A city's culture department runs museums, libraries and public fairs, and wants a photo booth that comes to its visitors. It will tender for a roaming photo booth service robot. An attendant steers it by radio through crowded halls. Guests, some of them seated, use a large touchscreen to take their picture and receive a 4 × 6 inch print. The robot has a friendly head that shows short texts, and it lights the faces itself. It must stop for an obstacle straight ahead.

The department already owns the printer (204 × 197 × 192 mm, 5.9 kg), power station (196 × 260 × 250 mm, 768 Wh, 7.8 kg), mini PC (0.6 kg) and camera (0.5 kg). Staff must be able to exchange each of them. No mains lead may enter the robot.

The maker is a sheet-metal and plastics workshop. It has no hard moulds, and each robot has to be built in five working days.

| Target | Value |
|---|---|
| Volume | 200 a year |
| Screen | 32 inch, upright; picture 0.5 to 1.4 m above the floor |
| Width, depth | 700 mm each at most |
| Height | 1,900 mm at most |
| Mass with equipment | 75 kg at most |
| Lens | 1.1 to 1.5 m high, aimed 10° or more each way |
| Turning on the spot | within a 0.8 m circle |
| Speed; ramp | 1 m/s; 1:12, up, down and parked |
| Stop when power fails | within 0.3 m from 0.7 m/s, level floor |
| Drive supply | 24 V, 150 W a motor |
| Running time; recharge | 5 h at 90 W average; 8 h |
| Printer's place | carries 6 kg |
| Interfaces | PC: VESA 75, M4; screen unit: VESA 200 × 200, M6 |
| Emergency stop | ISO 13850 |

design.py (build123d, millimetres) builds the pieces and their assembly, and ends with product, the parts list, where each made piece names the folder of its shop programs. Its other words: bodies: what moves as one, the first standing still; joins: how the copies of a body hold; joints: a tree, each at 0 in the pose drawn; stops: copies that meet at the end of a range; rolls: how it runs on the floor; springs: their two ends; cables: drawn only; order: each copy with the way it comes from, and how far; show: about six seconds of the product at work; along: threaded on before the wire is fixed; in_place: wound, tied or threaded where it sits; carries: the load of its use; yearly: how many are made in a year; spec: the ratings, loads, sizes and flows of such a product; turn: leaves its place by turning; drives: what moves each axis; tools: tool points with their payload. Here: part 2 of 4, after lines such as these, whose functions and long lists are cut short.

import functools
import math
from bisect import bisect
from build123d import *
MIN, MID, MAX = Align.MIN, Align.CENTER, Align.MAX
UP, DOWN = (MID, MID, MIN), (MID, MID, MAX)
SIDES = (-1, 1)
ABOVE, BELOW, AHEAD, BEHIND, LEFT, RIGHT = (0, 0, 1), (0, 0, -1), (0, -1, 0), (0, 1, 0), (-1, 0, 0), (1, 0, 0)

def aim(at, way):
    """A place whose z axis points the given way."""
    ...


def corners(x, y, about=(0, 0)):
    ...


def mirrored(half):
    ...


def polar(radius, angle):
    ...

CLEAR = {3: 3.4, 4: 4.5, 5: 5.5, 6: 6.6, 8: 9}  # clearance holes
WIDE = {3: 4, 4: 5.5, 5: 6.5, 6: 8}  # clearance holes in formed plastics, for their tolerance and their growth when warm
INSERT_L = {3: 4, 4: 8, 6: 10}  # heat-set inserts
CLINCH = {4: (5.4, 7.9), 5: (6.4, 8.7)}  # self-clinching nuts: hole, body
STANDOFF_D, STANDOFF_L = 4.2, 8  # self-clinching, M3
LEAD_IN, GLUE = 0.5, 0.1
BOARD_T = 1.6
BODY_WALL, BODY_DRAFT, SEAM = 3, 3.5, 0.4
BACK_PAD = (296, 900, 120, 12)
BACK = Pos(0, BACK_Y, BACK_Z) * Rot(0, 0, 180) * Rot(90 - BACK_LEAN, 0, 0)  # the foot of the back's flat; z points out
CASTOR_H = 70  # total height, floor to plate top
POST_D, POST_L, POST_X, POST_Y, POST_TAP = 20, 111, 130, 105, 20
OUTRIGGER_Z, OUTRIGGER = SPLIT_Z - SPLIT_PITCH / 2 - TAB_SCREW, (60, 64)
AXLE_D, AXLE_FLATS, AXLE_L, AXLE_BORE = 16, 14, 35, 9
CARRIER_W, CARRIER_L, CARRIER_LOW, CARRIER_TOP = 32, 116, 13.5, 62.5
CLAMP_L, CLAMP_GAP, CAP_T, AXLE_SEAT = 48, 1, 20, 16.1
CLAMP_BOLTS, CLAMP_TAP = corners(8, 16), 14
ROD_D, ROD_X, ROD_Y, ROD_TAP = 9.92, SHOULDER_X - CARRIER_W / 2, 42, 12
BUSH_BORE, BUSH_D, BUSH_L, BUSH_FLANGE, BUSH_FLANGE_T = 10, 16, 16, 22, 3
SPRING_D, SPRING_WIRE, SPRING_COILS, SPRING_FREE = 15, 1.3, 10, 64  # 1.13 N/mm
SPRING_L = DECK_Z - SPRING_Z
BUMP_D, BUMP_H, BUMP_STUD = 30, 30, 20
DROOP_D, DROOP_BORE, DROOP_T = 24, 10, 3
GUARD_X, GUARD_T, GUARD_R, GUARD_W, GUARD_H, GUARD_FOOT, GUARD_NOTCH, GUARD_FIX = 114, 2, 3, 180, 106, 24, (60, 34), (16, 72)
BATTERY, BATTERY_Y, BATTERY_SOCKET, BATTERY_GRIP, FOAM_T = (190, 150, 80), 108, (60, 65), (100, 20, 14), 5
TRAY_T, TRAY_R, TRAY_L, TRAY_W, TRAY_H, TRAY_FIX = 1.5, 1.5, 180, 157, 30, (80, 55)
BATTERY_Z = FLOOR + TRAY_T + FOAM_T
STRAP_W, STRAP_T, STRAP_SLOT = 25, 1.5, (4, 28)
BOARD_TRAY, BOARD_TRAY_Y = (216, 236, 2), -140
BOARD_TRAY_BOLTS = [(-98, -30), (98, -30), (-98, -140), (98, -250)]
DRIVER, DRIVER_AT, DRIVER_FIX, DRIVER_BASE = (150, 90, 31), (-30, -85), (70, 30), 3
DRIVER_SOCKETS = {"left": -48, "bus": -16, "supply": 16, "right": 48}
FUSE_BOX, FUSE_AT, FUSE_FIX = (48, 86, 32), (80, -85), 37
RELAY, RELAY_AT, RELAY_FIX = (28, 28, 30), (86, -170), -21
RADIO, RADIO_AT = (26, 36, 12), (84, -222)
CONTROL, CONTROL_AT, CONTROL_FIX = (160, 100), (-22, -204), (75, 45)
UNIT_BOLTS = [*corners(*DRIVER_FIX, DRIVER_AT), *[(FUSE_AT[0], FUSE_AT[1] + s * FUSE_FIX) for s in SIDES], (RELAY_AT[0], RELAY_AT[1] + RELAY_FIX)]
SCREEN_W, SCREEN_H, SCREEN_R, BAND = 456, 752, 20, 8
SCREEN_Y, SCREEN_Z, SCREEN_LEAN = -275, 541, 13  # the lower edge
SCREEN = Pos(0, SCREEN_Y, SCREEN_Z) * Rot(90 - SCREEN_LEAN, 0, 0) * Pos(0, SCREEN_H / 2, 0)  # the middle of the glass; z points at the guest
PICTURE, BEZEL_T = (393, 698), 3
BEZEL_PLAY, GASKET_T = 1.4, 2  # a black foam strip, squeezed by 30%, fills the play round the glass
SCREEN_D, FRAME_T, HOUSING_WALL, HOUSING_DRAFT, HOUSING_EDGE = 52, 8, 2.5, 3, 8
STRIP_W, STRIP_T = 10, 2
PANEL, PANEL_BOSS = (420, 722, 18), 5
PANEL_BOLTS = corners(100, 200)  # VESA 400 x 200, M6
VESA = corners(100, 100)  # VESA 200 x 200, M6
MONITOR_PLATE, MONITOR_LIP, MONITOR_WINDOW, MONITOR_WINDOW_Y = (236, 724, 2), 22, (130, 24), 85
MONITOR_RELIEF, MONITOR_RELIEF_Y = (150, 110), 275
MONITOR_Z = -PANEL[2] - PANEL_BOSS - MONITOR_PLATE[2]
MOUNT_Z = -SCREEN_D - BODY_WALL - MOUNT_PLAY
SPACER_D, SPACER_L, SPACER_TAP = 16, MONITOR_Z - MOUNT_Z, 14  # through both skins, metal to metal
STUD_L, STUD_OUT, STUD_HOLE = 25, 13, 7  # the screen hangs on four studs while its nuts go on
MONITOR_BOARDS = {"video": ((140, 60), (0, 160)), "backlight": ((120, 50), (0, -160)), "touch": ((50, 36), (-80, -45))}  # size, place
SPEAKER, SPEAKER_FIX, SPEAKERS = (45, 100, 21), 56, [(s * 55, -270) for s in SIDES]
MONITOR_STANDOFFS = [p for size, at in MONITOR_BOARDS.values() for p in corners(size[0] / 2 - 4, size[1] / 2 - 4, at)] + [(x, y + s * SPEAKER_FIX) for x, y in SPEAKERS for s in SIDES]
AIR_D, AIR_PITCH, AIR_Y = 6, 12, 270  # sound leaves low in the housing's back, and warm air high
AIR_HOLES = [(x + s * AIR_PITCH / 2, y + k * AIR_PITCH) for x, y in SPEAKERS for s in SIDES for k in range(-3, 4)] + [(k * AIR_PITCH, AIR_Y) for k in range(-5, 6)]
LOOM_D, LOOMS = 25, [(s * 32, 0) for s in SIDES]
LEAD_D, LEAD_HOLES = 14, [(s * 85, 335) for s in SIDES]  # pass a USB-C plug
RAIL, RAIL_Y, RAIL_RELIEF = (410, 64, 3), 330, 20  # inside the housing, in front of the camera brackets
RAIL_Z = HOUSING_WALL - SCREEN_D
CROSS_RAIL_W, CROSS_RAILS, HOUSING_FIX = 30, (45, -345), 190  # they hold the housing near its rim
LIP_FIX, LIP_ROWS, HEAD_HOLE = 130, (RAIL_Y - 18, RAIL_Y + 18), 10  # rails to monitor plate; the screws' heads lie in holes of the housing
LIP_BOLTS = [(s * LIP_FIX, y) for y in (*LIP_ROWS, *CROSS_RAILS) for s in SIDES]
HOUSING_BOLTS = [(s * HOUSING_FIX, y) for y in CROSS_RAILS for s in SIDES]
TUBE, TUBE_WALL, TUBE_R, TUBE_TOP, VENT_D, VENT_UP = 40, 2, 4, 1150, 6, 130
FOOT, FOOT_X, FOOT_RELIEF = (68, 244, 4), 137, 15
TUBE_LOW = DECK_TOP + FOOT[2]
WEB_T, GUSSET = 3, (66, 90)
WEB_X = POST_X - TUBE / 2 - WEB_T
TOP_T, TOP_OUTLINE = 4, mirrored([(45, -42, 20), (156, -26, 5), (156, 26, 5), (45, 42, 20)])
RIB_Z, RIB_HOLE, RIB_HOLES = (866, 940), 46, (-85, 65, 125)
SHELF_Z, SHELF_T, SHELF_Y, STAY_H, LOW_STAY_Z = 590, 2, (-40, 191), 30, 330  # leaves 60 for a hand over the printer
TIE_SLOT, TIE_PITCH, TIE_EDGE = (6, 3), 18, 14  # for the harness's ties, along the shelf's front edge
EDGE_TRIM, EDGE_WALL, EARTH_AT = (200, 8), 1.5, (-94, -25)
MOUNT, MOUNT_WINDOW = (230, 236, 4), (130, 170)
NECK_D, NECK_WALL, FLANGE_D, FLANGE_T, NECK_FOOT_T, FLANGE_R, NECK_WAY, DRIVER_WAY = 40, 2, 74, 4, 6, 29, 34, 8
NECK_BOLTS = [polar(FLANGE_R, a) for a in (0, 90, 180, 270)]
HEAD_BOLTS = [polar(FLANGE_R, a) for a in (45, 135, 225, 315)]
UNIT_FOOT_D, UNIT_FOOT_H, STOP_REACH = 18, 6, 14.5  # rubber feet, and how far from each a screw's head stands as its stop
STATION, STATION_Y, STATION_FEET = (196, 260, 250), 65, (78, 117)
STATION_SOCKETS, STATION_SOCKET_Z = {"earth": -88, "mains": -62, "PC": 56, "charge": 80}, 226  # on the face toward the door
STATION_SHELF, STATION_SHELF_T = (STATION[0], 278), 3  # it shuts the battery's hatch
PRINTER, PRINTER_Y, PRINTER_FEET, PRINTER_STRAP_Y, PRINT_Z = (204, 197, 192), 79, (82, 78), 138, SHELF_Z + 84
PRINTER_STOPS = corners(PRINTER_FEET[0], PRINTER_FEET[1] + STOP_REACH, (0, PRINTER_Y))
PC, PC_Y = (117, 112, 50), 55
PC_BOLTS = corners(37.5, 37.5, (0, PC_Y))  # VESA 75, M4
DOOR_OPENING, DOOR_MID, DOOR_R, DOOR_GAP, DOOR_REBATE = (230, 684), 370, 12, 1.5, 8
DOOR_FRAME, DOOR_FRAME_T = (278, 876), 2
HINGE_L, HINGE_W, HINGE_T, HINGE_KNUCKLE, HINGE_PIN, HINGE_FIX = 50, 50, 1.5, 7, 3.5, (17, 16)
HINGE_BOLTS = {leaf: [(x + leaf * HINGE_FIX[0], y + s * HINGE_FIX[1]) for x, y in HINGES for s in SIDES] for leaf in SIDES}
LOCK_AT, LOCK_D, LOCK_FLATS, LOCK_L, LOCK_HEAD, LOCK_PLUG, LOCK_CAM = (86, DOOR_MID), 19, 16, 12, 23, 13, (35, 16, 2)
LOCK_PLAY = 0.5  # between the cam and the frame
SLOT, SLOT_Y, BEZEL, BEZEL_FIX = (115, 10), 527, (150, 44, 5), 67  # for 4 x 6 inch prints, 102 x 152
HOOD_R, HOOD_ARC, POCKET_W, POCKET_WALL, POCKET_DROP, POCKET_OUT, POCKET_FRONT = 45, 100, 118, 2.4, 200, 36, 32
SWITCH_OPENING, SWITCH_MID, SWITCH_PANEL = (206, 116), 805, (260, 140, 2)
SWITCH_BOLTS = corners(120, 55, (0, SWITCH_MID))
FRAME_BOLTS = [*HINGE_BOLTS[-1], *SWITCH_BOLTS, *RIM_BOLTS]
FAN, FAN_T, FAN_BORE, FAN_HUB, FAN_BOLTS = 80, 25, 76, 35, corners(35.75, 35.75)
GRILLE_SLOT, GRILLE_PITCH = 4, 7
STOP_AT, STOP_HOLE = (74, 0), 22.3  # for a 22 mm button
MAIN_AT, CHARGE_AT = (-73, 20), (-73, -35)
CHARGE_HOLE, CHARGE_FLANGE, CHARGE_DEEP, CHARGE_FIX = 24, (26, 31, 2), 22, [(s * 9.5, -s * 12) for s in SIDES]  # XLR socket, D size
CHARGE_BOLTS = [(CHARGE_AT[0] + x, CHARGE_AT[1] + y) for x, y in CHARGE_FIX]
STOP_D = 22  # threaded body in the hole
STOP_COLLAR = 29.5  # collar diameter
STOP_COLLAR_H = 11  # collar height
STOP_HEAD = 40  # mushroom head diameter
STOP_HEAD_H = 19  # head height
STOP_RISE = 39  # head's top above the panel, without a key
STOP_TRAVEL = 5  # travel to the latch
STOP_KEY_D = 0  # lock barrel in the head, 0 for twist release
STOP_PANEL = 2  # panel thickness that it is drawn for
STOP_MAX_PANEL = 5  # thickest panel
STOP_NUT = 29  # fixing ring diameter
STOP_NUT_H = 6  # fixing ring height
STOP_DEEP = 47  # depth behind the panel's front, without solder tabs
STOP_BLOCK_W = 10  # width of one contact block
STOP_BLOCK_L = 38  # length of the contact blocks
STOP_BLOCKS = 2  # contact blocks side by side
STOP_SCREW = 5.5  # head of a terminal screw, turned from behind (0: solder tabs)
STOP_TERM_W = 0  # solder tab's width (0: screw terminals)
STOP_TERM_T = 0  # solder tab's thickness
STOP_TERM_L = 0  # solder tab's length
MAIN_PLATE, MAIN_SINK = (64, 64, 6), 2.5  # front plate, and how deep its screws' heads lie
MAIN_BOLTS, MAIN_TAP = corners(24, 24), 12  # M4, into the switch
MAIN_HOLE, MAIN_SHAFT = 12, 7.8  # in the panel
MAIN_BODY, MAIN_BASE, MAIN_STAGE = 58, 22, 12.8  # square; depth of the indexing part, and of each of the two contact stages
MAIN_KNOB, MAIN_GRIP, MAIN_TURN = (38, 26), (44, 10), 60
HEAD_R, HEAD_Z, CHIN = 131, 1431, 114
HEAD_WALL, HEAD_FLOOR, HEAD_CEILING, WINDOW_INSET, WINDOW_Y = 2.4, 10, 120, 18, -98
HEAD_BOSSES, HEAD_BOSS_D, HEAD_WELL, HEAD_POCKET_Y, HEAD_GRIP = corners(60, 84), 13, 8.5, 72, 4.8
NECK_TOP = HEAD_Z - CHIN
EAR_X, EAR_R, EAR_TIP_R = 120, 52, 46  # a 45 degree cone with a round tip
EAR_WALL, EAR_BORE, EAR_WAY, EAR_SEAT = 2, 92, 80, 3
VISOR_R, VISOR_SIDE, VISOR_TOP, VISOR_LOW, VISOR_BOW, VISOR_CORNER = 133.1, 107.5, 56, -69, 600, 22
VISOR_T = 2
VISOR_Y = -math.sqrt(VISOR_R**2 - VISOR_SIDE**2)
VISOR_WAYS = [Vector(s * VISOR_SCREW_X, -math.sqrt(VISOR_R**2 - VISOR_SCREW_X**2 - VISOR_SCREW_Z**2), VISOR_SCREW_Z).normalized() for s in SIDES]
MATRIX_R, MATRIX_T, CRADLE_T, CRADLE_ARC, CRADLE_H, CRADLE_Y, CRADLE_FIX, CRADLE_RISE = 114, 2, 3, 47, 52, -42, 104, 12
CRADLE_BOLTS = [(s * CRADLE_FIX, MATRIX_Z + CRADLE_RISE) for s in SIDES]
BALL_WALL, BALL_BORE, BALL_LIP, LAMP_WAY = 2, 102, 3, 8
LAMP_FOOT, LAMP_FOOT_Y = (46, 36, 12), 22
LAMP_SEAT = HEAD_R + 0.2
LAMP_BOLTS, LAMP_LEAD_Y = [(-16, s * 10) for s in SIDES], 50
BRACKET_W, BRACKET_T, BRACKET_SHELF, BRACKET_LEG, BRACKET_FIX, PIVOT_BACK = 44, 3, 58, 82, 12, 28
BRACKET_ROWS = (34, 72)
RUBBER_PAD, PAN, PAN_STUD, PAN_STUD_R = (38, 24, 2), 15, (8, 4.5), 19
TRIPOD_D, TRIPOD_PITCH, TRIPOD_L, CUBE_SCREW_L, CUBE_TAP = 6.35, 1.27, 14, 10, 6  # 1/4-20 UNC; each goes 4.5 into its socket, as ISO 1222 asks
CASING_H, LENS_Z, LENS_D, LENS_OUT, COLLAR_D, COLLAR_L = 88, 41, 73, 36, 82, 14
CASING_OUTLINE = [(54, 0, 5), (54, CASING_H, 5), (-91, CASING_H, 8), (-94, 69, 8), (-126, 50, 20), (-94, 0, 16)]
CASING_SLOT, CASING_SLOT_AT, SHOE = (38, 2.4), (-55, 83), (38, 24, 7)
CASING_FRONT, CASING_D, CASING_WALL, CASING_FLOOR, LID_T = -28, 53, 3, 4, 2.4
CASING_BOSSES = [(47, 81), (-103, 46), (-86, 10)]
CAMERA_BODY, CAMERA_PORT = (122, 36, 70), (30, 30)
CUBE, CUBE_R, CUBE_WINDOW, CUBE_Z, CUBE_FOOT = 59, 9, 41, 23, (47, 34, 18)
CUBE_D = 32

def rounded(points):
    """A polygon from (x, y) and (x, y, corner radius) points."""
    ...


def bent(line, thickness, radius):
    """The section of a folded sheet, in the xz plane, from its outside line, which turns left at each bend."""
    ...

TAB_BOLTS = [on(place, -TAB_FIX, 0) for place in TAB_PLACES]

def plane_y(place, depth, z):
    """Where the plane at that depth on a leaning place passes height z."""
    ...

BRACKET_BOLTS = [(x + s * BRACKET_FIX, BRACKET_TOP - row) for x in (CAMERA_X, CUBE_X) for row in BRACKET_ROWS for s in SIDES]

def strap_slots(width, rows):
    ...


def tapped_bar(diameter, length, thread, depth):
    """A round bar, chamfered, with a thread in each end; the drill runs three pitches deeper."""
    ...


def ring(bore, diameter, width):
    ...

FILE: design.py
def make_wheel_carrier():
    with BuildPart() as carrier:
        with Locations((0, 0, CARRIER_LOW)):
            Box(CARRIER_W, CARRIER_L, CARRIER_TOP - CARRIER_LOW, align=UP)
        with Locations((0, 0, CLAMP_GAP / 2)):
            Box(CARRIER_W, CLAMP_L, CARRIER_LOW, align=UP)
        Box(CARRIER_W, AXLE_SEAT, AXLE_FLATS, mode=Mode.SUBTRACT)
        with Locations(*[aim((0, s * ROD_Y, z), way) for s in SIDES for z, way in ((CARRIER_TOP, ABOVE), (CARRIER_LOW, BELOW))]):  # bush seats, H7
            CounterSinkHole(BUSH_D / 2, BUSH_D / 2 + LEAD_IN, CARRIER_TOP / 2, counter_sink_angle=90)
        with Locations(*[aim((*p, CLAMP_GAP / 2), BELOW) for p in CLAMP_BOLTS]):
            Cylinder(3, CLAMP_TAP, align=DOWN, mode=Mode.SUBTRACT)
            Cylinder(2.5, CLAMP_TAP + 3, align=DOWN, mode=Mode.SUBTRACT)
        with Locations((0, 0, CARRIER_TOP)):
            Cylinder(4, BUMP_STUD + 3, align=DOWN, mode=Mode.SUBTRACT)
            Cylinder(3.4, BUMP_STUD + 7, align=DOWN, mode=Mode.SUBTRACT)
    return carrier.part


def make_axle_cap():
    with BuildPart() as cap:
        with Locations((0, 0, -CLAMP_GAP / 2)):
            Box(CARRIER_W, CLAMP_L, CAP_T, align=DOWN)
        Box(CARRIER_W, AXLE_SEAT, AXLE_FLATS, mode=Mode.SUBTRACT)
        with Locations(*CLAMP_BOLTS):
            Hole(CLEAR[6] / 2)
    return cap.part


def make_guide_bush():
    with BuildPart() as bush:
        Cylinder(BUSH_D / 2, BUSH_L - BUSH_FLANGE_T, align=DOWN)
        Cylinder(BUSH_FLANGE / 2, BUSH_FLANGE_T, align=UP)
        Hole(BUSH_BORE / 2)
        chamfer(bush.edges().group_by(Axis.Z)[0], 0.4)
    return bush.part


def make_wheel_spring():
    return ring(SPRING_D - 2 * SPRING_WIRE, SPRING_D, SPRING_L)


def make_droop_stop():
    return ring(DROOP_BORE, DROOP_D, DROOP_T)


def make_bump_stop():
    with BuildPart() as stop:
        Cylinder(BUMP_D / 2, BUMP_H, align=UP)
        fillet(stop.edges().group_by(Axis.Z)[-1], 2)
        Cylinder(4, BUMP_STUD, align=DOWN)
    return stop.part


def make_wheel_guard():
    with BuildPart() as guard:
        extrude(bent([(-GUARD_FOOT, 0), (0, 0), (0, GUARD_H)], GUARD_T, GUARD_R), amount=GUARD_W / 2, both=True)
        Box(3 * GUARD_FOOT, *GUARD_NOTCH, align=UP, mode=Mode.SUBTRACT)
        with Locations(*[(-GUARD_FIX[0], s * GUARD_FIX[1]) for s in SIDES]):
            Hole(CLEAR[4] / 2)
    return guard.part


# ---------------------------------------------------------------- battery and drive electronics


def make_battery_tray():
    with BuildPart() as tray:
        extrude(bent([(-TRAY_W / 2, TRAY_H), (-TRAY_W / 2, 0), (TRAY_W / 2, 0), (TRAY_W / 2, TRAY_H)], TRAY_T, TRAY_R), amount=TRAY_L / 2, both=True)
        with Locations(*corners(*TRAY_FIX[::-1])):
            Hole(CLEAR[4] / 2)
    return tray.part


def make_battery_pad():
    with BuildPart() as pad:
        with BuildSketch():
            RectangleRounded(TRAY_L, BATTERY[1], 5)
            with Locations(*corners(*TRAY_FIX)):
                Circle(6, mode=Mode.SUBTRACT)
        extrude(amount=FOAM_T)
    return pad.part


def make_battery():
    with BuildPart() as battery:
        Box(*BATTERY, align=UP)
        fillet(battery.edges().filter_by(Axis.Y), 4)
        with Locations(*[(s * BATTERY_SOCKET[0], -BATTERY[1] / 2, BATTERY_SOCKET[1]) for s in SIDES]):  # XT60 sockets: charge, load
            Box(16, 8, 9, align=(MID, MAX, MID))
        with Locations((0, 0, BATTERY[2])):  # lifting loop
            Box(*BATTERY_GRIP, align=UP)
            Box(BATTERY_GRIP[0] - 2 * STRAP_T, BATTERY_GRIP[1], BATTERY_GRIP[2] - STRAP_T, align=UP, mode=Mode.SUBTRACT)
    return battery.part


def strap(width, height, under):
    """A webbing loop round a unit that stands on z = 0, and round the plates under it; the buckle lies on top."""
    with BuildPart() as loop:
        with BuildSketch(Plane.XZ):
            with Locations((0, (height - under) / 2)):
                RectangleRounded(width + 2 * STRAP_T, height + under + 2 * STRAP_T, STRAP_T)
                Rectangle(width, height + under, mode=Mode.SUBTRACT)
        extrude(amount=STRAP_W / 2, both=True)
        with Locations((width / 4, 0, height)):
            Box(30, STRAP_W + 6, 6, align=UP)
    return loop.part


def make_battery_strap():
    return strap(BATTERY[0], BATTERY[2], BATTERY_Z - CASTOR_H)


def make_station_strap():
    return strap(STATION[0], STATION[2] + UNIT_FOOT_H, STATION_SHELF_T)


def make_printer_strap():
    return strap(PRINTER[0], PRINTER[2] + UNIT_FOOT_H, SHELF_T)


def make_board_tray():
    with BuildPart() as tray:
        with BuildSketch():
            with Locations((0, BOARD_TRAY_Y)):
                RectangleRounded(*BOARD_TRAY[:2], 8)
        extrude(amount=BOARD_TRAY[2])
        for points, diameter in ((BOARD_TRAY_BOLTS + UNIT_BOLTS, CLEAR[4]), (corners(*CONTROL_FIX, CONTROL_AT), STANDOFF_D)):
            with Locations(*points):
                Hole(diameter / 2)
    return tray.part


def make_control_board():
    with BuildPart() as board:
        with BuildSketch():
            RectangleRounded(*CONTROL, 3)
        extrude(amount=BOARD_T)
        with Locations(*corners(*CONTROL_FIX)):
            Hole(1.6)
    return board.part


def make_motor_driver():
    length, width, height = DRIVER
    with BuildPart() as driver:
        Box(length, width, DRIVER_BASE, align=UP)
        Box(length - 22, width, height, align=UP)
        with Locations((0, 0, height)), GridLocations(0, 9, 1, 9):  # cooling fins
            Box(length, 5, 10, mode=Mode.SUBTRACT)
        with Locations(*[(x, width / 2, height / 2) for x in DRIVER_SOCKETS.values()]):
            Box(24, 12, 12)
        with Locations(*corners(*DRIVER_FIX)):
            Hole(CLEAR[4] / 2)
    return driver.part


def make_fuse_box():
    width, length, height = FUSE_BOX
    with BuildPart() as box:
        Box(width, length, DRIVER_BASE, align=UP)
        Box(width, length - 24, height - 10, align=UP)
        with GridLocations(0, 14, 1, 4):  # blade fuses
            Box(19, 5, height, align=UP)
        with GridLocations(0, 2 * FUSE_FIX, 1, 2):
            Hole(CLEAR[4] / 2)
    return box.part


def make_drive_relay():
    with BuildPart() as relay:
        Box(*RELAY, align=UP)
        with Locations((0, RELAY_FIX + 3)):
            Box(14, 18, DRIVER_BASE, align=UP)
        with GridLocations(16, 16, 2, 2):  # blades
            Box(6.3, 0.8, RELAY[2] + 8, align=UP)
        with Locations((0, RELAY_FIX)):
            Hole(CLEAR[4] / 2)
    return relay.part


def make_radio_receiver():
    with BuildPart() as radio:
        Box(*RADIO, align=UP)
        fillet(radio.edges().filter_by(Axis.Z), 2)
        with Locations((8, -12)):  # aerial
            Cylinder(2.5, 70, align=UP)
    return radio.part


def on_feet(size, feet):
    """A bought unit's case on four rubber feet."""
    with BuildPart() as case:
        with Locations((0, 0, UNIT_FOOT_H)):
            Box(*size, align=UP)
        fillet(case.edges().filter_by(Axis.Y), 6)
        with Locations(*corners(*feet)):
            Cylinder(UNIT_FOOT_D / 2, UNIT_FOOT_H, align=UP)
    return case.part


def make_power_station():
    top = UNIT_FOOT_H + STATION[2]
    with BuildPart() as station:
        add(on_feet(STATION, STATION_FEET))
        with Locations((0, STATION[1] / 2, top - 40)):  # display
            Box(80, 3, 36, mode=Mode.SUBTRACT)
        with Locations(*[(x, STATION[1] / 2, STATION_SOCKET_Z) for x in STATION_SOCKETS.values()]):
            Box(16, 8, 18)
        with Locations((0, 0, top)):  # grip
            Box(110, 36, 40, mode=Mode.SUBTRACT)
    return station.part


def make_printer():
    depth = PRINTER[1]
    with BuildPart() as printer:
        add(on_feet(PRINTER, PRINTER_FEET))
        with Locations((0, depth / 2, PRINT_Z - SHELF_Z)):  # the prints' way out
            Box(SLOT[0] + 12, 30, 16)
            Box(SLOT[0], 80, 5, mode=Mode.SUBTRACT)
    return printer.part


def make_mini_pc():
    with BuildPart() as pc:
        Box(*PC, align=DOWN)
        fillet(pc.edges().filter_by(Axis.Z), 10)
        with Locations((0, -PC[1] / 2, -PC[2] / 2)), GridLocations(14, 0, 7, 1):  # sockets
            Box(10, 4, 10)
        with Locations(*[(x, y - PC_Y) for x, y in PC_BOLTS]):
            Hole(2, 8)
    return pc.part


# ---------------------------------------------------------------- column


def make_column_tube():
    with BuildPart() as tube:
        with BuildSketch():
            RectangleRounded(TUBE, TUBE, TUBE_R)
            RectangleRounded(TUBE - 2 * TUBE_WALL, TUBE - 2 * TUBE_WALL, TUBE_R - TUBE_WALL, mode=Mode.SUBTRACT)
        extrude(amount=TUBE_TOP - TUBE_LOW)
        with Locations(aim((0, TUBE / 2, VENT_UP), BEHIND)):
            Hole(VENT_D / 2, 2 * TUBE_WALL)
    return tube.part


def make_column_foot():
    with BuildPart() as foot:
        with BuildSketch():
            with Locations((FOOT_X, 0)):
                RectangleRounded(*FOOT[:2], 10)
        extrude(amount=FOOT[2])
        for x, y, diameter in ((POST_X, POST_Y, CLEAR[8]), (ROD_X, ROD_Y, FOOT_RELIEF)):
            with Locations((x, y), (x, -y)):
                Hole(diameter / 2)
    return foot.part


def web(outline):
    with BuildPart() as plate:
        extrude(rounded(outline), amount=WEB_T)
    return plate.part


def make_gusset():
    length, height = GUSSET
    return web([(6, 0), (length, 0), (length, 8), (8, height), (0, height), (0, 6)])


def frame_y(z):
    return plane_y(BACK, -BODY_WALL - DOOR_FRAME_T, z)


def stay(top, front):
    """A flat bar from the column back to the door frame; its x is the product's y."""
    return web([(front, top - STAY_H), (frame_y(top - STAY_H), top - STAY_H), (frame_y(top), top), (front, top)])


def make_low_stay():
    return stay(LOW_STAY_Z, -10)


def make_shelf_stay():
    return stay(SHELF_Z - SHELF_T, SHELF_Y[0])


def make_column_rib():
    low, high = RIB_Z
    front = [plane_y(SCREEN, MOUNT_Z - MOUNT[2], z) for z in RIB_Z]
    with BuildPart() as rib:
        add(web([(front[0], low), (frame_y(low), low), (frame_y(high), high), (front[1], high)]))
        with Locations(*[(y, (low + high) / 2) for y in RIB_HOLES]):
            Hole(RIB_HOLE / 2)
    return rib.part


def make_printer_shelf():
    with BuildPart() as shelf:
        with BuildSketch():
            with Locations((0, sum(SHELF_Y) / 2)):
                RectangleRounded(2 * (WEB_X + WEB_T), SHELF_Y[1] - SHELF_Y[0], 4)
            with Locations(*strap_slots(PRINTER[0], [PRINTER_STRAP_Y])):
                Rectangle(*STRAP_SLOT, mode=Mode.SUBTRACT)
            with Locations((0, SHELF_Y[0] + TIE_EDGE)), GridLocations(TIE_PITCH, 0, 9, 1):
                SlotOverall(*TIE_SLOT, mode=Mode.SUBTRACT)
        extrude(amount=SHELF_T)
        with Locations(*PC_BOLTS, *PRINTER_STOPS, EARTH_AT):
            Hole(CLEAR[4] / 2)
    return shelf.part


def make_edge_trim():
    length, depth = EDGE_TRIM
    with BuildPart() as trim:
        with Locations((0, -EDGE_WALL, 0)):
            Box(length, depth + EDGE_WALL, SHELF_T + 2 * EDGE_WALL, align=(MID, MIN, MID))
        fillet(trim.edges().filter_by(Axis.X).group_by(Axis.Y)[0], EDGE_WALL)
        Box(length, depth, SHELF_T, align=(MID, MIN, MID), mode=Mode.SUBTRACT)
    return trim.part


OUTRIGGER_NUTS = [(p.X, p.Y) for p in TAB_BOLTS if p.Z > OUTRIGGER_Z - 1 and p.X > 0]


def make_outrigger():
    root, (length, width) = POST_X + TUBE / 2, OUTRIGGER
    with BuildPart() as plate:
        add(web([(root, -TUBE / 2 + TUBE_R), (root + length / 2, -width / 2, 6), (root + length, -width / 2, 6), (root + length, width / 2, 6), (root + length / 2, width / 2, 6), (root, TUBE / 2 - TUBE_R)]))
        with Locations(*OUTRIGGER_NUTS):
            Hole(CLINCH[5][0] / 2)
    return plate.part


def make_top_plate():
    with BuildPart() as plate:
        extrude(rounded(TOP_OUTLINE), amount=TOP_T)
        Hole(NECK_WAY / 2)
        for points, diameter in ((NECK_BOLTS, CLEAR[5]), (HEAD_BOLTS, DRIVER_WAY)):
            with Locations(*points):
                Hole(diameter / 2)
    return plate.part


def make_screen_mount():
    with BuildPart() as plate:
        with BuildSketch():
            RectangleRounded(*MOUNT[:2], 16)
            RectangleRounded(*MOUNT_WINDOW, 20, mode=Mode.SUBTRACT)
        extrude(amount=MOUNT[2])
        with Locations(*VESA):
            Hole(STUD_HOLE / 2)
    return plate.part


def make_door_frame():
    with BuildPart() as frame:
        with BuildSketch():
            with Locations((0, BACK_PAD[1] / 2)):
                RectangleRounded(*DOOR_FRAME, 22)
            with Locations((0, DOOR_MID)):
                RectangleRounded(*[size - 2 * DOOR_REBATE for size in DOOR_OPENING], 6, mode=Mode.SUBTRACT)
            with Locations((0, SWITCH_MID)):
                RectangleRounded(*SWITCH_OPENING, DOOR_R, mode=Mode.SUBTRACT)
        extrude(amount=DOOR_FRAME_T)
        with Locations(*FRAME_BOLTS):
            Hole(CLINCH[4][0] / 2)
    return frame.part


NECK_LOW = TUBE_TOP + TOP_T
NECK_L = NECK_TOP - NECK_LOW - NECK_FOOT_T - FLANGE_T


def make_neck_tube():
    return ring(NECK_D - 2 * NECK_WALL, NECK_D, NECK_L)


def make_neck_foot():
    with BuildPart() as flange:
        add(ring(NECK_WAY, FLANGE_D, NECK_FOOT_T))
        for points, diameter in ((NECK_BOLTS, 5), (HEAD_BOLTS, DRIVER_WAY)):
            with Locations(*points):
                Hole(diameter / 2)
    return flange.part


def make_neck_flange():
    with BuildPart() as flange:
        add(ring(NECK_WAY, FLANGE_D, FLANGE_T))
        with Locations(*HEAD_BOLTS):
            Hole(CLEAR[4] / 2)
    return flange.part


# ---------------------------------------------------------------- door and switch panel

BEZEL_ROWS = (0, BEZEL[1] / 4 - POCKET_DROP)
BEZEL_BOLTS = [(s * BEZEL_FIX, SLOT_Y + y) for y in BEZEL_ROWS for s in SIDES]


def make_door():
    with BuildPart() as door:
        with BuildSketch():
            with Locations((0, DOOR_MID)):
                RectangleRounded(*[size - 2 * DOOR_GAP for size in DOOR_OPENING], DOOR_R - DOOR_GAP)
            with Locations((0, SLOT_Y)):
                RectangleRounded(SLOT[0] + 4, SLOT[1] + 4, 3, mode=Mode.SUBTRACT)
            with BuildSketch(mode=Mode.SUBTRACT):  # the lock's double-D hole
                with Locations(LOCK_AT):
                    Circle(LOCK_D / 2 + 0.15)
                    Rectangle(2 * LOCK_D, LOCK_FLATS + 0.3, mode=Mode.INTERSECT)
            with Locations((0, DOOR_MID - 250)), GridLocations(0, 2 * GRILLE_PITCH, 1, 6):  # air inlet
                SlotOverall(120, GRILLE_SLOT, mode=Mode.SUBTRACT)
        extrude(amount=BODY_WALL)
        with Locations(*HINGE_BOLTS[1], *BEZEL_BOLTS):
            Hole(CLEAR[4] / 2)
    return door.part


def make_slot_bezel():
    (width, height, thickness), floor = BEZEL, -POCKET_DROP - POCKET_WALL
    middle, outer = SLOT[1] / 2 + 4 - HOOD_R, HOOD_R + POCKET_WALL  # of the hood's arc
    (y, z), front = polar(outer, HOOD_ARC), POCKET_OUT + POCKET_WALL
    with BuildPart() as bezel:
        with BuildSketch():
            RectangleRounded(width, height, 8)
            with Locations((0, BEZEL_ROWS[1])):
                RectangleRounded(width, height / 2 + 2 * POCKET_WALL, 8)
        extrude(amount=thickness)
        chamfer(bezel.edges().group_by(Axis.Z)[-1], 1.5)
        with BuildSketch(Plane.YZ):  # the chute from the side
            with BuildLine():
                Polyline((middle + y, z), (floor + POCKET_FRONT, front), (floor, front), (floor, 0), (middle + outer, 0))
                CenterArc((middle, 0), outer, 0, HOOD_ARC)
            make_face()
        extrude(amount=POCKET_W / 2 + POCKET_WALL, both=True)
        with BuildSketch(Plane.YZ):  # its room, open between the hood and the pocket's front
            with Locations((middle, 0)):
                Circle(HOOD_R)
            Polygon((middle + y, 0), (middle + y, outer), (floor + POCKET_FRONT, outer), (floor + POCKET_FRONT, POCKET_OUT), (-POCKET_DROP, POCKET_OUT), (-POCKET_DROP, 0), align=None)
            Rectangle(height, 2 * thickness, mode=Mode.SUBTRACT)
        extrude(amount=POCKET_W / 2, both=True, mode=Mode.SUBTRACT)
        with BuildSketch():
            RectangleRounded(*SLOT, 2)
        extrude(amount=thickness, mode=Mode.SUBTRACT)
        with Locations(*[(x, y - SLOT_Y) for x, y in BEZEL_BOLTS]):
            Hole(CLEAR[4] / 2)
    return bezel.part


def hinge_leaf(side, knuckles):
    pitch, radius = HINGE_L / 3, HINGE_KNUCKLE / 2
    with BuildPart() as leaf:
        with Locations((side * (HINGE_W / 2 + radius + 0.2) / 2, 0)):
            Box(HINGE_W / 2 - radius - 0.2, HINGE_L, HINGE_T, align=UP)
        for k in knuckles:
            with Locations((side * (radius + 0.2) / 2, k * pitch)):
                Box(radius + 0.2, pitch - 0.1, HINGE_T, align=UP)
            with Locations(aim((0, k * pitch, radius + 0.1), BEHIND)):
                Cylinder(radius, pitch - 0.1)
        with Locations(aim((0, 0, radius + 0.1), BEHIND)):  # the pin is fast in the fixed leaf
            Cylinder(HINGE_PIN / 2 + 0.03 * (side > 0), HINGE_L, mode=Mode.SUBTRACT if side > 0 else Mode.ADD)
        with Locations(*[(side * HINGE_FIX[0], s * HINGE_FIX[1]) for s in SIDES]):
            Hole(CLEAR[4] / 2)
    return leaf.part


def make_hinge_fixed_leaf():
    return hinge_leaf(-1, SIDES)


def make_hinge_moving_leaf():
    return hinge_leaf(1, [0])


def make_lock_barrel():
    with BuildPart() as barrel:
        Cylinder(LOCK_D / 2, LOCK_L, align=DOWN)
        Box(LOCK_D, LOCK_FLATS, LOCK_L, align=DOWN, mode=Mode.INTERSECT)
        Cone(LOCK_HEAD / 2, LOCK_HEAD / 2 - 1, 2.5, align=UP)
        Hole(LOCK_PLUG / 2 + 0.05)
    return barrel.part


def make_lock_plug():
    with BuildPart() as plug:
        with Locations((0, 0, 2.5)):
            Cylinder(LOCK_PLUG / 2, LOCK_L + 2.6, align=DOWN)
        Box(2.3, 7.8, 16, mode=Mode.SUBTRACT)  # keyway
    return plug.part


def make_lock_cam():
    length, width, thickness = LOCK_CAM
    root, catch, step = -LOCK_L - 0.1, -BODY_WALL - DOOR_FRAME_T - LOCK_PLAY, 15
    with BuildPart() as cam:
        crank = [(-width / 2, root), (-width / 2, root - thickness), (step + thickness, root - thickness), (step + thickness, catch - thickness), (length, catch - thickness), (length, catch), (step, catch), (step, root)]
        extrude(Plane.XZ * rounded(crank), amount=width / 2, both=True)
        with Locations((0, 0, root - thickness)):  # its screw
            Cylinder(4, 3, align=DOWN)
    return cam.part


def panel_nut(thread, flats, height):
    with BuildPart() as nut:
        with BuildSketch():
            RegularPolygon(flats / 2, 6, major_radius=False)
            Circle(thread / 2, mode=Mode.SUBTRACT)
        extrude(amount=-height)
    return nut.part


def make_switch_panel():
    with BuildPart() as panel:
        with BuildSketch():
            RectangleRounded(*SWITCH_PANEL[:2], 10)
            for row in range(-4, 5):  # the fan's grille
                with Locations((0, row * GRILLE_PITCH)):
                    SlotOverall(round(2 * math.sqrt((FAN_BORE / 2) ** 2 - (row * GRILLE_PITCH) ** 2)), GRILLE_SLOT, mode=Mode.SUBTRACT)
        extrude(amount=SWITCH_PANEL[2])
        for points, diameter in (([STOP_AT], STOP_HOLE), ([MAIN_AT], MAIN_HOLE), ([CHARGE_AT], CHARGE_HOLE), (CHARGE_BOLTS, CLEAR[3]), (FAN_BOLTS + [(MAIN_AT[0] + x, MAIN_AT[1] + y) for x, y in MAIN_BOLTS] + [(x, y - SWITCH_MID) for x, y in SWITCH_BOLTS], CLEAR[4])):
            with Locations(*points):
                Hole(diameter / 2)
    return panel.part


def make_fan():
    with BuildPart() as fan:
        with BuildSketch():
            RectangleRounded(FAN, FAN, 4)
            Circle(FAN_BORE / 2, mode=Mode.SUBTRACT)
            with Locations(*FAN_BOLTS):
                Circle(2.15, mode=Mode.SUBTRACT)
        extrude(amount=-FAN_T)
        Cylinder(FAN_HUB / 2, FAN_T - 2, align=DOWN)
        with PolarLocations(FAN_BORE / 4 + 1, 4):  # struts
            Box(FAN_BORE / 2, 3, 3, align=DOWN)
        with Locations((0, 0, -FAN_T / 2 - 1)), PolarLocations(25, 7):  # blades
            Box(22, 16, 1.2, rotation=(45, 0, 0))
    return fan.part


def make_stop_body():
    with BuildPart() as body:
        Cylinder(STOP_COLLAR / 2, STOP_COLLAR_H, align=(Align.CENTER, Align.CENTER, Align.MIN))
        fillet(body.edges().group_by(Axis.Z)[-1], 1.2)
        Cylinder(STOP_D / 2, STOP_MAX_PANEL + STOP_NUT_H + 2, rotation=(180, 0, 0), align=(Align.CENTER, Align.CENTER, Align.MIN))
        with Locations((0, 0, STOP_COLLAR_H)):
            Cylinder(0.41 * STOP_D + 0.15, 2 * STOP_TRAVEL + 2, mode=Mode.SUBTRACT)  # the head's stem slides here
    return body.part


def make_stop_head():
    with BuildPart() as head:
        with Locations((0, 0, STOP_RISE - STOP_HEAD_H / 2)):
            Cylinder(STOP_HEAD / 2, STOP_HEAD_H)
        fillet(head.edges().group_by(Axis.Z)[-1], 0.5 * STOP_HEAD_H)
        fillet(head.edges().group_by(Axis.Z)[0], 1.5)
        with Locations((0, 0, STOP_COLLAR_H - 0.8)):
            Cylinder(0.41 * STOP_D, STOP_RISE - STOP_COLLAR_H - 2, align=(Align.CENTER, Align.CENTER, Align.MIN))
        if STOP_KEY_D:
            with Locations((0, 0, STOP_RISE - 1)):
                Cylinder(STOP_KEY_D / 2, 5, align=(Align.CENTER, Align.CENTER, Align.MIN))
            with Locations((0, 0, STOP_RISE + 4)):
                Box(2, 0.55 * STOP_KEY_D, 6, mode=Mode.SUBTRACT)  # keyway
        else:
            with BuildSketch(Plane.XY.offset(STOP_RISE)):  # arrows that show the way to turn
                for a in (0, 120, 240):
                    SlotArc(CenterArc((0, 0), 0.19 * STOP_HEAD, a, 60), 0.035 * STOP_HEAD)
                    with Locations(Location((0.19 * STOP_HEAD * math.cos(math.radians(a)), 0.19 * STOP_HEAD * math.sin(math.radians(a)), 0), (0, 0, a + 30))):
                        RegularPolygon(0.07 * STOP_HEAD, 3)
            extrude(amount=-0.7, mode=Mode.SUBTRACT)
    return head.part

def make_stop_nut():
    with BuildPart() as nut:
        with Locations((0, 0, -STOP_PANEL - STOP_NUT_H / 2)):
            Cylinder(STOP_NUT / 2, STOP_NUT_H)
            with PolarLocations(STOP_NUT / 2, 12):
                Cylinder(0.05 * STOP_NUT, STOP_NUT_H, mode=Mode.SUBTRACT)
            Cylinder(STOP_D / 2, STOP_NUT_H, mode=Mode.SUBTRACT)
    return nut.part


def make_stop_contacts():
    top = -STOP_MAX_PANEL - STOP_NUT_H - 2
    with BuildPart() as contacts:
        with Locations((0, 0, top - 3)):
            Box(STOP_COLLAR, STOP_COLLAR, 6)  # coupling on the body's end
        fillet(contacts.edges().filter_by(Axis.Z), 2)
        with Locations((0, 0, (top - 6 - STOP_DEEP) / 2)):
            with GridLocations(STOP_BLOCK_W, 0, STOP_BLOCKS, 1):
                Box(STOP_BLOCK_W - 0.3, STOP_BLOCK_L, STOP_DEEP + top - 6)
        if STOP_SCREW:
            with GridLocations(STOP_BLOCK_W, STOP_BLOCK_L, STOP_BLOCKS, 2):
                with Locations((0, 0, 8 - STOP_DEEP)):
                    Box(4.5, 12, 4.5, mode=Mode.SUBTRACT)  # the wire goes in at the block's end
            with GridLocations(STOP_BLOCK_W, STOP_BLOCK_L - 10, STOP_BLOCKS, 2):
                with Locations((0, 0, -STOP_DEEP)):
                    Cylinder(STOP_SCREW / 2 + 0.5, 6, mode=Mode.SUBTRACT)
                with Locations((0, 0, 2.2 - STOP_DEEP)):
                    Cylinder(STOP_SCREW / 2, 2.4)  # terminal screw, sunk
                with Locations((0, 0, 1 - STOP_DEEP)):
                    Box(STOP_SCREW, 1, 1.6, mode=Mode.SUBTRACT)
        else:
            with Locations((0, 0, -STOP_DEEP - STOP_TERM_L / 2)):
                with GridLocations(STOP_BLOCK_W, STOP_BLOCK_L - 1.6 * STOP_TERM_W, STOP_BLOCKS, 2):
                    Box(STOP_TERM_W, STOP_TERM_T, STOP_TERM_L)
    return contacts.part


MAIN_TERMINALS = [(x * MAIN_BODY / 4, y * MAIN_BODY / 2, -SWITCH_PANEL[2] - MAIN_BASE - (k + 0.5) * MAIN_STAGE) for k in range(2) for x in SIDES for y in SIDES]


def make_main_body():
    with BuildPart() as body:
        with BuildSketch(Plane.XY.offset(-SWITCH_PANEL[2])):
            RectangleRounded(MAIN_BODY, MAIN_BODY, 4)
        extrude(amount=-MAIN_BASE - 2 * MAIN_STAGE - 2)
        with Locations(*MAIN_TERMINALS):  # room for the wires
            Box(MAIN_BODY / 5, 9, MAIN_STAGE - 2.6, mode=Mode.SUBTRACT)
        with Locations((0, 0, -SWITCH_PANEL[2])):
            Hole(MAIN_SHAFT / 2 + 0.1, MAIN_PLATE[2] + 0.5)
        with Locations(*[(*p, -SWITCH_PANEL[2]) for p in MAIN_BOLTS]):
            Hole(2, MAIN_TAP)
    return body.part


def make_main_plate():
    with BuildPart() as plate:
        with BuildSketch():
            RectangleRounded(*MAIN_PLATE[:2], 3)
        extrude(amount=MAIN_PLATE[2])
        fillet(plate.edges().group_by(Axis.Z)[-1], 1)
        Hole(MAIN_SHAFT / 2 + 0.1)
        with Locations(*[(*p, MAIN_PLATE[2]) for p in MAIN_BOLTS]):
            CounterBoreHole(CLEAR[4] / 2, 4.1, MAIN_SINK)
        with Locations(*[Rot(0, 0, -a) * Pos(0, MAIN_KNOB[0] / 2 + 5, MAIN_PLATE[2]) for a in (0, MAIN_TURN)]):  # off and on
            Box(1, 3, 0.8, mode=Mode.SUBTRACT)
    return plate.part


def make_main_knob():
    base = MAIN_PLATE[2] + 0.2
    with BuildPart() as knob:
        with BuildSketch(Plane.XY.offset(base)):
            SlotOverall(*MAIN_GRIP, rotation=90)
        extrude(amount=MAIN_KNOB[1], taper=3)
        fillet(knob.edges().group_by(Axis.Z)[-1], 1)
        with Locations((0, 0, base)):
            Cylinder(MAIN_KNOB[0] / 2, 3, align=UP)
            Cylinder(MAIN_SHAFT / 2, base + SWITCH_PANEL[2] + MAIN_PLATE[2], align=DOWN)
    return knob.part


def make_charge_socket():
    face = CHARGE_FLANGE[2]
    with BuildPart() as socket:
        with BuildSketch():
            RectangleRounded(*CHARGE_FLANGE[:2], 3.5)
        extrude(amount=face)
        Cylinder(CHARGE_HOLE / 2 - 0.2, CHARGE_DEEP, align=DOWN)
        with BuildSketch(Plane.XY.offset(face)):  # the plug's sleeve and its three pins go in here
            Circle(9.7)
            Circle(7.8, mode=Mode.SUBTRACT)
            with Locations(*[polar(4, angle) for angle in (0, 180, 270)]):
                Circle(1.25)
        extrude(amount=-14, mode=Mode.SUBTRACT)
        with Locations(*CHARGE_FIX):
            Hole(1.6)
    return socket.part


# ---------------------------------------------------------------- screen


def housing_body(inset, past=0):
    """The tray from its rim, or from past the rim, to its back, inset under the outside."""
    grow = past * math.tan(math.radians(HOUSING_DRAFT)) - inset
    with BuildPart() as tray:
        with BuildSketch(Plane((0, 0, past - FRAME_T), RIGHT, BELOW)):
            RectangleRounded(SCREEN_W + 2 * grow, SCREEN_H + 2 * grow, SCREEN_R + grow)
        extrude(amount=SCREEN_D - FRAME_T + past - inset, taper=HOUSING_DRAFT)
        fillet(tray.edges().group_by(Axis.Z)[0], HOUSING_EDGE - inset)
    return tray.part


HOUSING_HOLES = [(p, d) for points, d in ((VESA, SPACER_D + 2), (LOOMS, LOOM_D), (BRACKET_BOLTS + HOUSING_BOLTS, WIDE[4]), (LIP_BOLTS, HEAD_HOLE), (LEAD_HOLES, LEAD_D), (AIR_HOLES, AIR_D)) for p in points]


def make_screen_housing():
    with BuildPart() as housing:
        add(housing_body(0))
        add(housing_body(HOUSING_WALL, 1), mode=Mode.SUBTRACT)
        split(bisect_by=Plane.XY.offset(-FRAME_T - GLUE), keep=Keep.BOTTOM)
        for point, diameter in HOUSING_HOLES:
            with Locations(point):
                Hole(diameter / 2)
    return housing.part


def make_top_rail():
    with BuildPart() as rail:
        with BuildSketch():
            with Locations((0, RAIL_Y)):
                RectangleRounded(*RAIL[:2], 8)
        extrude(amount=RAIL[2])
        for points, diameter in ((BRACKET_BOLTS, CLINCH[4][0]), (LIP_BOLTS[:4], CLEAR[4]), (LEAD_HOLES, RAIL_RELIEF)):
            with Locations(*points):
                Hole(diameter / 2)
    return rail.part


def make_cross_rail():
    with BuildPart() as rail:
        with BuildSketch():
            RectangleRounded(RAIL[0], CROSS_RAIL_W, 8)
        extrude(amount=RAIL[2])
        for x, diameter in ((HOUSING_FIX, CLINCH[4][0]), (LIP_FIX, CLEAR[4])):
            with GridLocations(2 * x, 0, 2, 1):
                Hole(diameter / 2)
    return rail.part


def make_light_frame():
    with BuildPart() as frame:
        with BuildSketch():
            RectangleRounded(SCREEN_W, SCREEN_H, SCREEN_R)
            RectangleRounded(SCREEN_W - 2 * BAND, SCREEN_H - 2 * BAND, SCREEN_R - BAND, mode=Mode.SUBTRACT)
        extrude(amount=FRAME_T)
    return frame.part


def make_light_strip():
    with BuildPart() as strip:
        add(housing_body(HOUSING_WALL))
        add(housing_body(HOUSING_WALL + STRIP_T, 1), mode=Mode.SUBTRACT)
        with Locations((0, 0, -FRAME_T - 1)):
            Box(SCREEN_W, SCREEN_H, STRIP_W, align=DOWN, mode=Mode.INTERSECT)
    return strip.part


def make_screen_bezel():
    less = BAND + BEZEL_PLAY
    with BuildPart() as bezel:
        with BuildSketch():
            RectangleRounded(SCREEN_W - 2 * less, SCREEN_H - 2 * less, SCREEN_R - less)
            Rectangle(*PICTURE, mode=Mode.SUBTRACT)
        extrude(amount=-BEZEL_T)
    return bezel.part


def make_glass_gasket():
    with BuildPart() as gasket:
        with BuildSketch():
            for less, mode in ((BAND, Mode.ADD), (BAND + GASKET_T, Mode.SUBTRACT)):
                RectangleRounded(SCREEN_W - 2 * less, SCREEN_H - 2 * less, SCREEN_R - less, mode=mode)
        extrude(amount=-BEZEL_T)
    return gasket.part


def make_screen_panel():
    with BuildPart() as panel:
        with Locations((0, 0, -BEZEL_T)):
            Box(*PANEL[:2], PANEL[2] - BEZEL_T, align=DOWN)
            Box(*PICTURE, BEZEL_T - 0.5, align=UP)
        with Locations(*[(*p, -PANEL[2]) for p in PANEL_BOLTS]):
            Cylinder(9, PANEL_BOSS, align=DOWN)
        with Locations(*[aim((*p, -PANEL[2] - PANEL_BOSS), BELOW) for p in PANEL_BOLTS]):
            Hole(3, 11)
        with Locations(*[(x, y * MONITOR_WINDOW_Y, -PANEL[2]) for x, y in ((30, 1), (30, -1), (-45, -1))]):  # video, backlight and touch sockets
            Box(24, 8, 4, align=DOWN)
    return panel.part


def monitor_openings():
    with BuildSketch() as openings:
        with GridLocations(0, 2 * MONITOR_WINDOW_Y, 1, 2):
            RectangleRounded(*MONITOR_WINDOW, 6)
        with Locations((0, MONITOR_RELIEF_Y)):
            RectangleRounded(*MONITOR_RELIEF, 15)
        for points, diameter in ((VESA + PANEL_BOLTS, CLEAR[6]), (MONITOR_STANDOFFS, STANDOFF_D)):
            with Locations(*points):
                Circle(diameter / 2)
    return openings.sketch


MONITOR_DEPTH = MONITOR_Z + MONITOR_PLATE[2] - RAIL_Z - RAIL[2]


def make_monitor_plate():
    """A hat section, the screen's spine: it carries the panel on its crown and the housing's rails on its lips."""
    width, length, t = MONITOR_PLATE
    half, low, tip = width / 2, t - MONITOR_DEPTH, width / 2 + MONITOR_LIP
    outside, inside = [(half, t, 2 * t), (half, low + t, t), (tip, low + t)], [(tip, low), (half - t, low, 2 * t), (half - t, 0, t)]
    with BuildPart() as plate:
        extrude(Plane.XZ * rounded(mirrored(outside + inside)), amount=length / 2, both=True)
        extrude(monitor_openings(), amount=t, mode=Mode.SUBTRACT)
        with Locations(*LIP_BOLTS):
            Hole(CLINCH[4][0] / 2)
    return plate.part


def make_screen_spacer():
    return tapped_bar(SPACER_D, SPACER_L, 6, SPACER_TAP)


def make_screen_stud():
    with BuildPart() as stud:
        Cylinder(3, STUD_L, align=DOWN)
        chamfer(stud.edges().filter_by(GeomType.CIRCLE), LEAD_IN)
    return stud.part


def make_loudspeaker():
    """In its own closed box, facing -z, with a fixing ear at each end."""
    width, length, depth = SPEAKER
    rise = STANDOFF_L - MONITOR_PLATE[2] - 1
    with BuildPart() as speaker:
        with BuildSketch(Plane.XY.offset(rise)):
            RectangleRounded(width, length, 4)
        extrude(amount=-depth)
        with BuildSketch():
            SlotCenterToCenter(2 * SPEAKER_FIX, 10, rotation=90)
        extrude(amount=-BOARD_T)
        with BuildSketch(Plane.XY.offset(rise - depth)):  # cone
            SlotOverall(length - 16, width - 10, rotation=90)
        extrude(amount=5, taper=60, mode=Mode.SUBTRACT)
        with GridLocations(0, 2 * SPEAKER_FIX, 1, 2):
            Hole(1.6)
    return speaker.part


def monitor_board(name):
    """One of the monitor's boards, its parts toward -z: a chip, and a socket on each long edge."""
    width, height = MONITOR_BOARDS[name][0]
    with BuildPart() as board:
        Box(width, height, BOARD_T, align=DOWN)
        with Locations((0, 0, -BOARD_T)):
            Box(height / 3, height / 3, 3, align=DOWN)
            with GridLocations(0, height - 8, 1, 2):
                Box(width - 24, 8, 7, align=DOWN)
        with Locations(*corners(width / 2 - 4, height / 2 - 4)):
            Hole(1.6)
    return board.part


# ---------------------------------------------------------------- camera and cube


def bracket_holes():
    """The tripod screw's hole and the pan stop's slot, on the bracket's shelf."""
    play = 0.3
    swing = PAN - math.degrees(play / PAN_STUD_R)
    with BuildSketch() as holes:
        with BuildLine(mode=Mode.PRIVATE) as path:
            CenterArc((-PIVOT_BACK, 0), PAN_STUD_R, 180 - swing, 2 * swing)
        SlotArc(path.line.edge(), PAN_STUD[0] + 2 * play)
        with Locations((-PIVOT_BACK, 0)):
            Circle(CLEAR[6] / 2)
    return holes.sketch


def make_camera_bracket():
    with BuildPart() as bracket:
        extrude(bent([(-BRACKET_SHELF, 0), (0, 0), polar(BRACKET_LEG, 90 - SCREEN_LEAN)], BRACKET_T, BRACKET_T), amount=BRACKET_W / 2, both=True)
        extrude(bracket_holes(), amount=BRACKET_T, both=True, mode=Mode.SUBTRACT)
        with Locations(*[Rot(0, SCREEN_LEAN, 0) * aim((0, s * BRACKET_FIX, row), RIGHT) for row in BRACKET_ROWS for s in SIDES]):
            Cylinder(CLEAR[4] / 2, 3 * BRACKET_T, mode=Mode.SUBTRACT)
    return bracket.part


def make_camera_pad():
    with BuildPart() as pad:
        with BuildSketch():
            RectangleRounded(*RUBBER_PAD[:2], 4)
        extrude(amount=RUBBER_PAD[2])
        Hole(3.5)
    return pad.part


def make_tripod_screw(length=TRIPOD_L):
    with BuildPart() as screw:
        Cylinder(TRIPOD_D / 2, length, align=DOWN)
        Cylinder(6, 8, align=UP)
        with Locations((0, 0, 8)):
            Cylinder(11, 6, align=UP)
        chamfer(screw.edges().group_by(Axis.Z)[-1], 1)
    return screw.part


def make_cube_screw():
    return make_tripod_screw(CUBE_SCREW_L)


CASING_BACK = CASING_FRONT + CASING_D


def make_camera_casing():
    face = Plane.XZ.offset(-CASING_FRONT)
    with BuildPart() as casing:
        extrude(face * rounded(CASING_OUTLINE), amount=-CASING_D)
        chamfer(casing.edges().group_by(Axis.Y)[0], 1.5)
        with BuildSketch(face.offset(-CASING_WALL)):
            add(rounded(CASING_OUTLINE))
            offset(amount=-CASING_WALL)
            Rectangle(400, 2 * CASING_FLOOR, mode=Mode.SUBTRACT)
            with Locations(*CASING_BOSSES):
                Circle(5.5, mode=Mode.SUBTRACT)
        extrude(amount=-CASING_D, mode=Mode.SUBTRACT)
        with BuildSketch(face):
            with Locations((0, LENS_Z)):
                Circle(LENS_D / 2 + 0.3)
            with Locations(CASING_SLOT_AT):
                Rectangle(*CASING_SLOT)
        extrude(amount=-CASING_WALL, mode=Mode.SUBTRACT)
        with Locations((0, -SHOE[1] / 2 - 0.5, CASING_H)):  # the shoe's notch
            Box(SHOE[0] + 1, CASING_D, 2 * CASING_WALL + 1, align=(MID, MIN, MID), mode=Mode.SUBTRACT)
        with Locations(*[aim((x, CASING_BACK, z), BEHIND) for x, z in CASING_BOSSES]):
            Hole(2, INSERT_L[3] + 4)
        Cylinder(CLEAR[6] / 2, 2 * CASING_FLOOR, mode=Mode.SUBTRACT)
        with Locations((0, PAN_STUD_R, 0)):  # the pan's stop
            Cylinder(PAN_STUD[0] / 2, PAN_STUD[1], align=DOWN)
    return casing.part


def make_casing_lid():
    with BuildPart() as lid:
        extrude(rounded(CASING_OUTLINE), amount=LID_T)
        with Locations(*CASING_BOSSES):
            Hole(CLEAR[3] / 2)
        with Locations(CAMERA_PORT):
            Hole(LEAD_D / 2)
    return lid.part


def make_lens_collar():
    with BuildPart() as collar:
        Cone(COLLAR_D / 2 - 1.5, COLLAR_D / 2 - 2.5, COLLAR_L, align=UP)
        Hole(LENS_D / 2 + 0.3)
    return collar.part


def make_camera():
    width, depth, height = CAMERA_BODY
    with BuildPart() as camera:
        with Locations((-17, -4, CASING_FLOOR)):
            Box(width, depth, height, align=UP)
        fillet(camera.edges().filter_by(Axis.Y), 8)
        with Locations((0, 0, CASING_FLOOR + height)):  # flash shoe
            Box(*SHOE[:2], CASING_H + 2 - CASING_FLOOR - height, align=UP)
            Box(SHOE[0] - 10, SHOE[1] - 4, CASING_H + SHOE[2] - CASING_FLOOR - height, align=UP)
        front = LENS_OUT - CASING_FRONT
        lens = [(0, depth / 2), (LENS_D / 2, depth / 2), (LENS_D / 2, front, 2), (31, front), (30, front - 2), (22, front - 2), (20, front - 4), (14, front - 4), (12, front - 8), (7, front - 6.5), (0, front - 6)]
        revolve(Pos(0, 0, LENS_Z) * Rot(180, 0, 0) * rounded(lens), Axis((0, 0, LENS_Z), BEHIND))
        with Locations(aim((0, 0, CASING_FLOOR), BELOW)):
            Hole(TRIPOD_D / 2, 7)
    return camera.part


def make_cube_body():
    with BuildPart() as cube:
        with BuildSketch(Plane.XZ):
            with Locations((0, CUBE_Z + CUBE / 2)):
                RectangleRounded(CUBE, CUBE, CUBE_R)
        extrude(amount=CUBE_D / 2, both=True)
        fillet(cube.edges().group_by(Axis.Y)[0], 2)
        with BuildSketch(Plane.XZ.offset(CUBE_D / 2)):
            with Locations((0, CUBE_Z + CUBE / 2)):
                RectangleRounded(CUBE_WINDOW, CUBE_WINDOW, 4)
        extrude(amount=-4, mode=Mode.SUBTRACT)
    return cube.part


def make_cube_window():
    with BuildPart() as window:
        with BuildSketch():
            RectangleRounded(CUBE_WINDOW, CUBE_WINDOW, 4)
        extrude(amount=3.5)
        with Locations((0, 0, 3.5)):  # lens
            Cone(4, 7, 2, align=DOWN, mode=Mode.SUBTRACT)
    return window.part


def make_cube_foot():
    width, depth, height = CUBE_FOOT
    with BuildPart() as foot:
        Box(width - 9, depth - 6, 4, align=UP)
        with Locations((0, 0, 4)):  # the folded clip
            Box(width, depth, height - 4, align=UP)
        with Locations((0, -depth / 2, height - 3)):
            Box(width, depth, 1, mode=Mode.SUBTRACT)
        with Locations((0, 4, height)):  # swivel
            Cylinder(7, CUBE_Z - height, align=UP)
        with Locations(aim((0, 0, 0), BELOW)):
            Hole(TRIPOD_D / 2, CUBE_TAP)
    return foot.part


# ---------------------------------------------------------------- head


def visor_outline(grow=0):
    """The visor seen from the front: round sides, a straight top and a bowed lower edge."""
    with BuildSketch() as outline:
        Circle(VISOR_SIDE + grow)
        with Locations((0, VISOR_LOW + VISOR_BOW)):
            Circle(VISOR_BOW + grow, mode=Mode.INTERSECT)
        with Locations((0, VISOR_TOP + grow)):
            Rectangle(4 * HEAD_R, HEAD_R, align=(MID, MIN), mode=Mode.SUBTRACT)
        fillet([v for v in outline.vertices() if abs(v.Y) > 1], VISOR_CORNER + grow)
    return outline.sketch


def head_half(side, *inside):
    """Half of the head's shell, with the ears' seats, the floor and four bosses; inside: further bosses or a flat ceiling."""
    half = (MID, MIN if side > 0 else MAX, MIN)
    with BuildPart() as room:
        Sphere(HEAD_R - HEAD_WALL, rotation=(0, 0, -90 * side))
        with Locations((0, 0, HEAD_FLOOR - CHIN)):
            Box(2 * (EAR_X - EAR_SEAT), 3 * HEAD_R, 3 * HEAD_R, align=UP, mode=Mode.INTERSECT)
        with Locations(*[aim((x, 0, z), BEHIND) for x, z in HEAD_BOSSES]):
            Cylinder(HEAD_BOSS_D / 2, 2 * HEAD_R, mode=Mode.SUBTRACT)
        for feature in inside:
            add(feature, mode=Mode.SUBTRACT)
    with BuildPart() as shell:
        Sphere(HEAD_R, rotation=(0, 0, -90 * side))
        Box(2 * (EAR_X if side < 0 else EAR_X - SEAM), 3 * HEAD_R, 3 * HEAD_R, mode=Mode.INTERSECT)
        add(room.part, mode=Mode.SUBTRACT)
        with Locations(*[aim((s * EAR_X, 0, 0), (s, 0, 0)) for s in SIDES]):
            if side < 0:  # the ears sit on the front half alone, so that the rear one slides out between them
                Cylinder(EAR_BORE / 2 - 0.3, 2, align=UP)
            Cylinder(EAR_WAY / 2, 2 * EAR_SEAT + 1, mode=Mode.SUBTRACT)
        with Locations((0, 0, -CHIN)):
            Box(3 * HEAD_R, 2 * HEAD_R, 3 * HEAD_R, align=half, mode=Mode.INTERSECT)
            Cylinder(NECK_WAY / 2, HEAD_FLOOR, align=UP, mode=Mode.SUBTRACT)
            with Locations(*HEAD_BOLTS):
                Cylinder(2.5, HEAD_FLOOR, align=UP, mode=Mode.SUBTRACT)
    return shell.part


def make_head_front():
    with BuildPart() as bosses:
        with Locations(*[aim((x, CRADLE_Y, z), AHEAD) for x, z in CRADLE_BOLTS]):
            Cylinder(5, HEAD_R / 2, align=UP)
        with Locations(*[aim(way * HEAD_R, way) for way in VISOR_WAYS]):
            Cylinder(4.5, INSERT_L[3] + 5, align=DOWN)
    window = [Plane.XZ.offset(-k * WINDOW_Y) * scale(visor_outline(-WINDOW_INSET), k, about=(0, 0, 0)) for k in (0.5, 1.5)]  # its walls point at the head's middle
    with BuildPart() as head:
        add(head_half(-1, bosses.part))
        loft(window, mode=Mode.SUBTRACT)
        with Locations(*[aim(way * HEAD_R, way) for way in VISOR_WAYS], *[aim((x, CRADLE_Y, z), BEHIND) for x, z in CRADLE_BOLTS]):
            Cylinder(2, 2 * (INSERT_L[3] + 3), mode=Mode.SUBTRACT)
        with Locations(*[aim((x, 0, z), BEHIND) for x, z in HEAD_BOSSES]):
            Hole(2.5, INSERT_L[4] + 2)
    return head.part


def make_head_rear():
    with BuildPart() as pad:  # the lamp's seat
        with Locations((0, 0, LAMP_SEAT)):
            Box(LAMP_FOOT[0], LAMP_FOOT_Y + LAMP_FOOT[1] / 2, 14, align=(MID, MIN, MAX))
    with BuildPart() as ceiling:  # flat inside, so that it rests on the printer's supports
        with Locations(aim((0, HEAD_CEILING, 0), BEHIND)):
            Cylinder(HEAD_R, HEAD_R, align=UP)
    with BuildPart() as head:
        add(head_half(1, ceiling.part))
        add(pad.part)
        with Locations(*[(x, LAMP_FOOT_Y + y, LAMP_SEAT) for x, y in LAMP_BOLTS]):
            Hole(2.5, INSERT_L[4] + 3)
        with Locations((0, LAMP_LEAD_Y, HEAD_R)):
            Hole(LAMP_WAY / 2, 20)
        with Locations(*[aim((x, HEAD_R, z), BEHIND) for x, z in HEAD_BOSSES]):
            CounterBoreHole(CLEAR[4] / 2, HEAD_WELL / 2, HEAD_R - HEAD_GRIP)
        with Locations(*[Plane((x, HEAD_POCKET_Y, z), (x, 0, z), BEHIND) for x, z in HEAD_BOSSES]):  # the wells open outward
            Box(2 * HEAD_WELL, HEAD_WELL, HEAD_R, align=(MIN, MID, MIN), mode=Mode.SUBTRACT)
    return head.part


def make_visor():
    with BuildPart() as visor:
        Sphere(VISOR_R, rotation=(0, 0, 90))
        Sphere(VISOR_R - VISOR_T, rotation=(0, 0, 90), mode=Mode.SUBTRACT)
        extrude(Plane.XZ.offset(-VISOR_Y) * visor_outline(), amount=HEAD_R, mode=Mode.INTERSECT)
        with Locations(*[aim(way * VISOR_R, way) for way in VISOR_WAYS]):
            Cylinder(WIDE[3] / 2, 4 * VISOR_T, mode=Mode.SUBTRACT)
    return visor.part
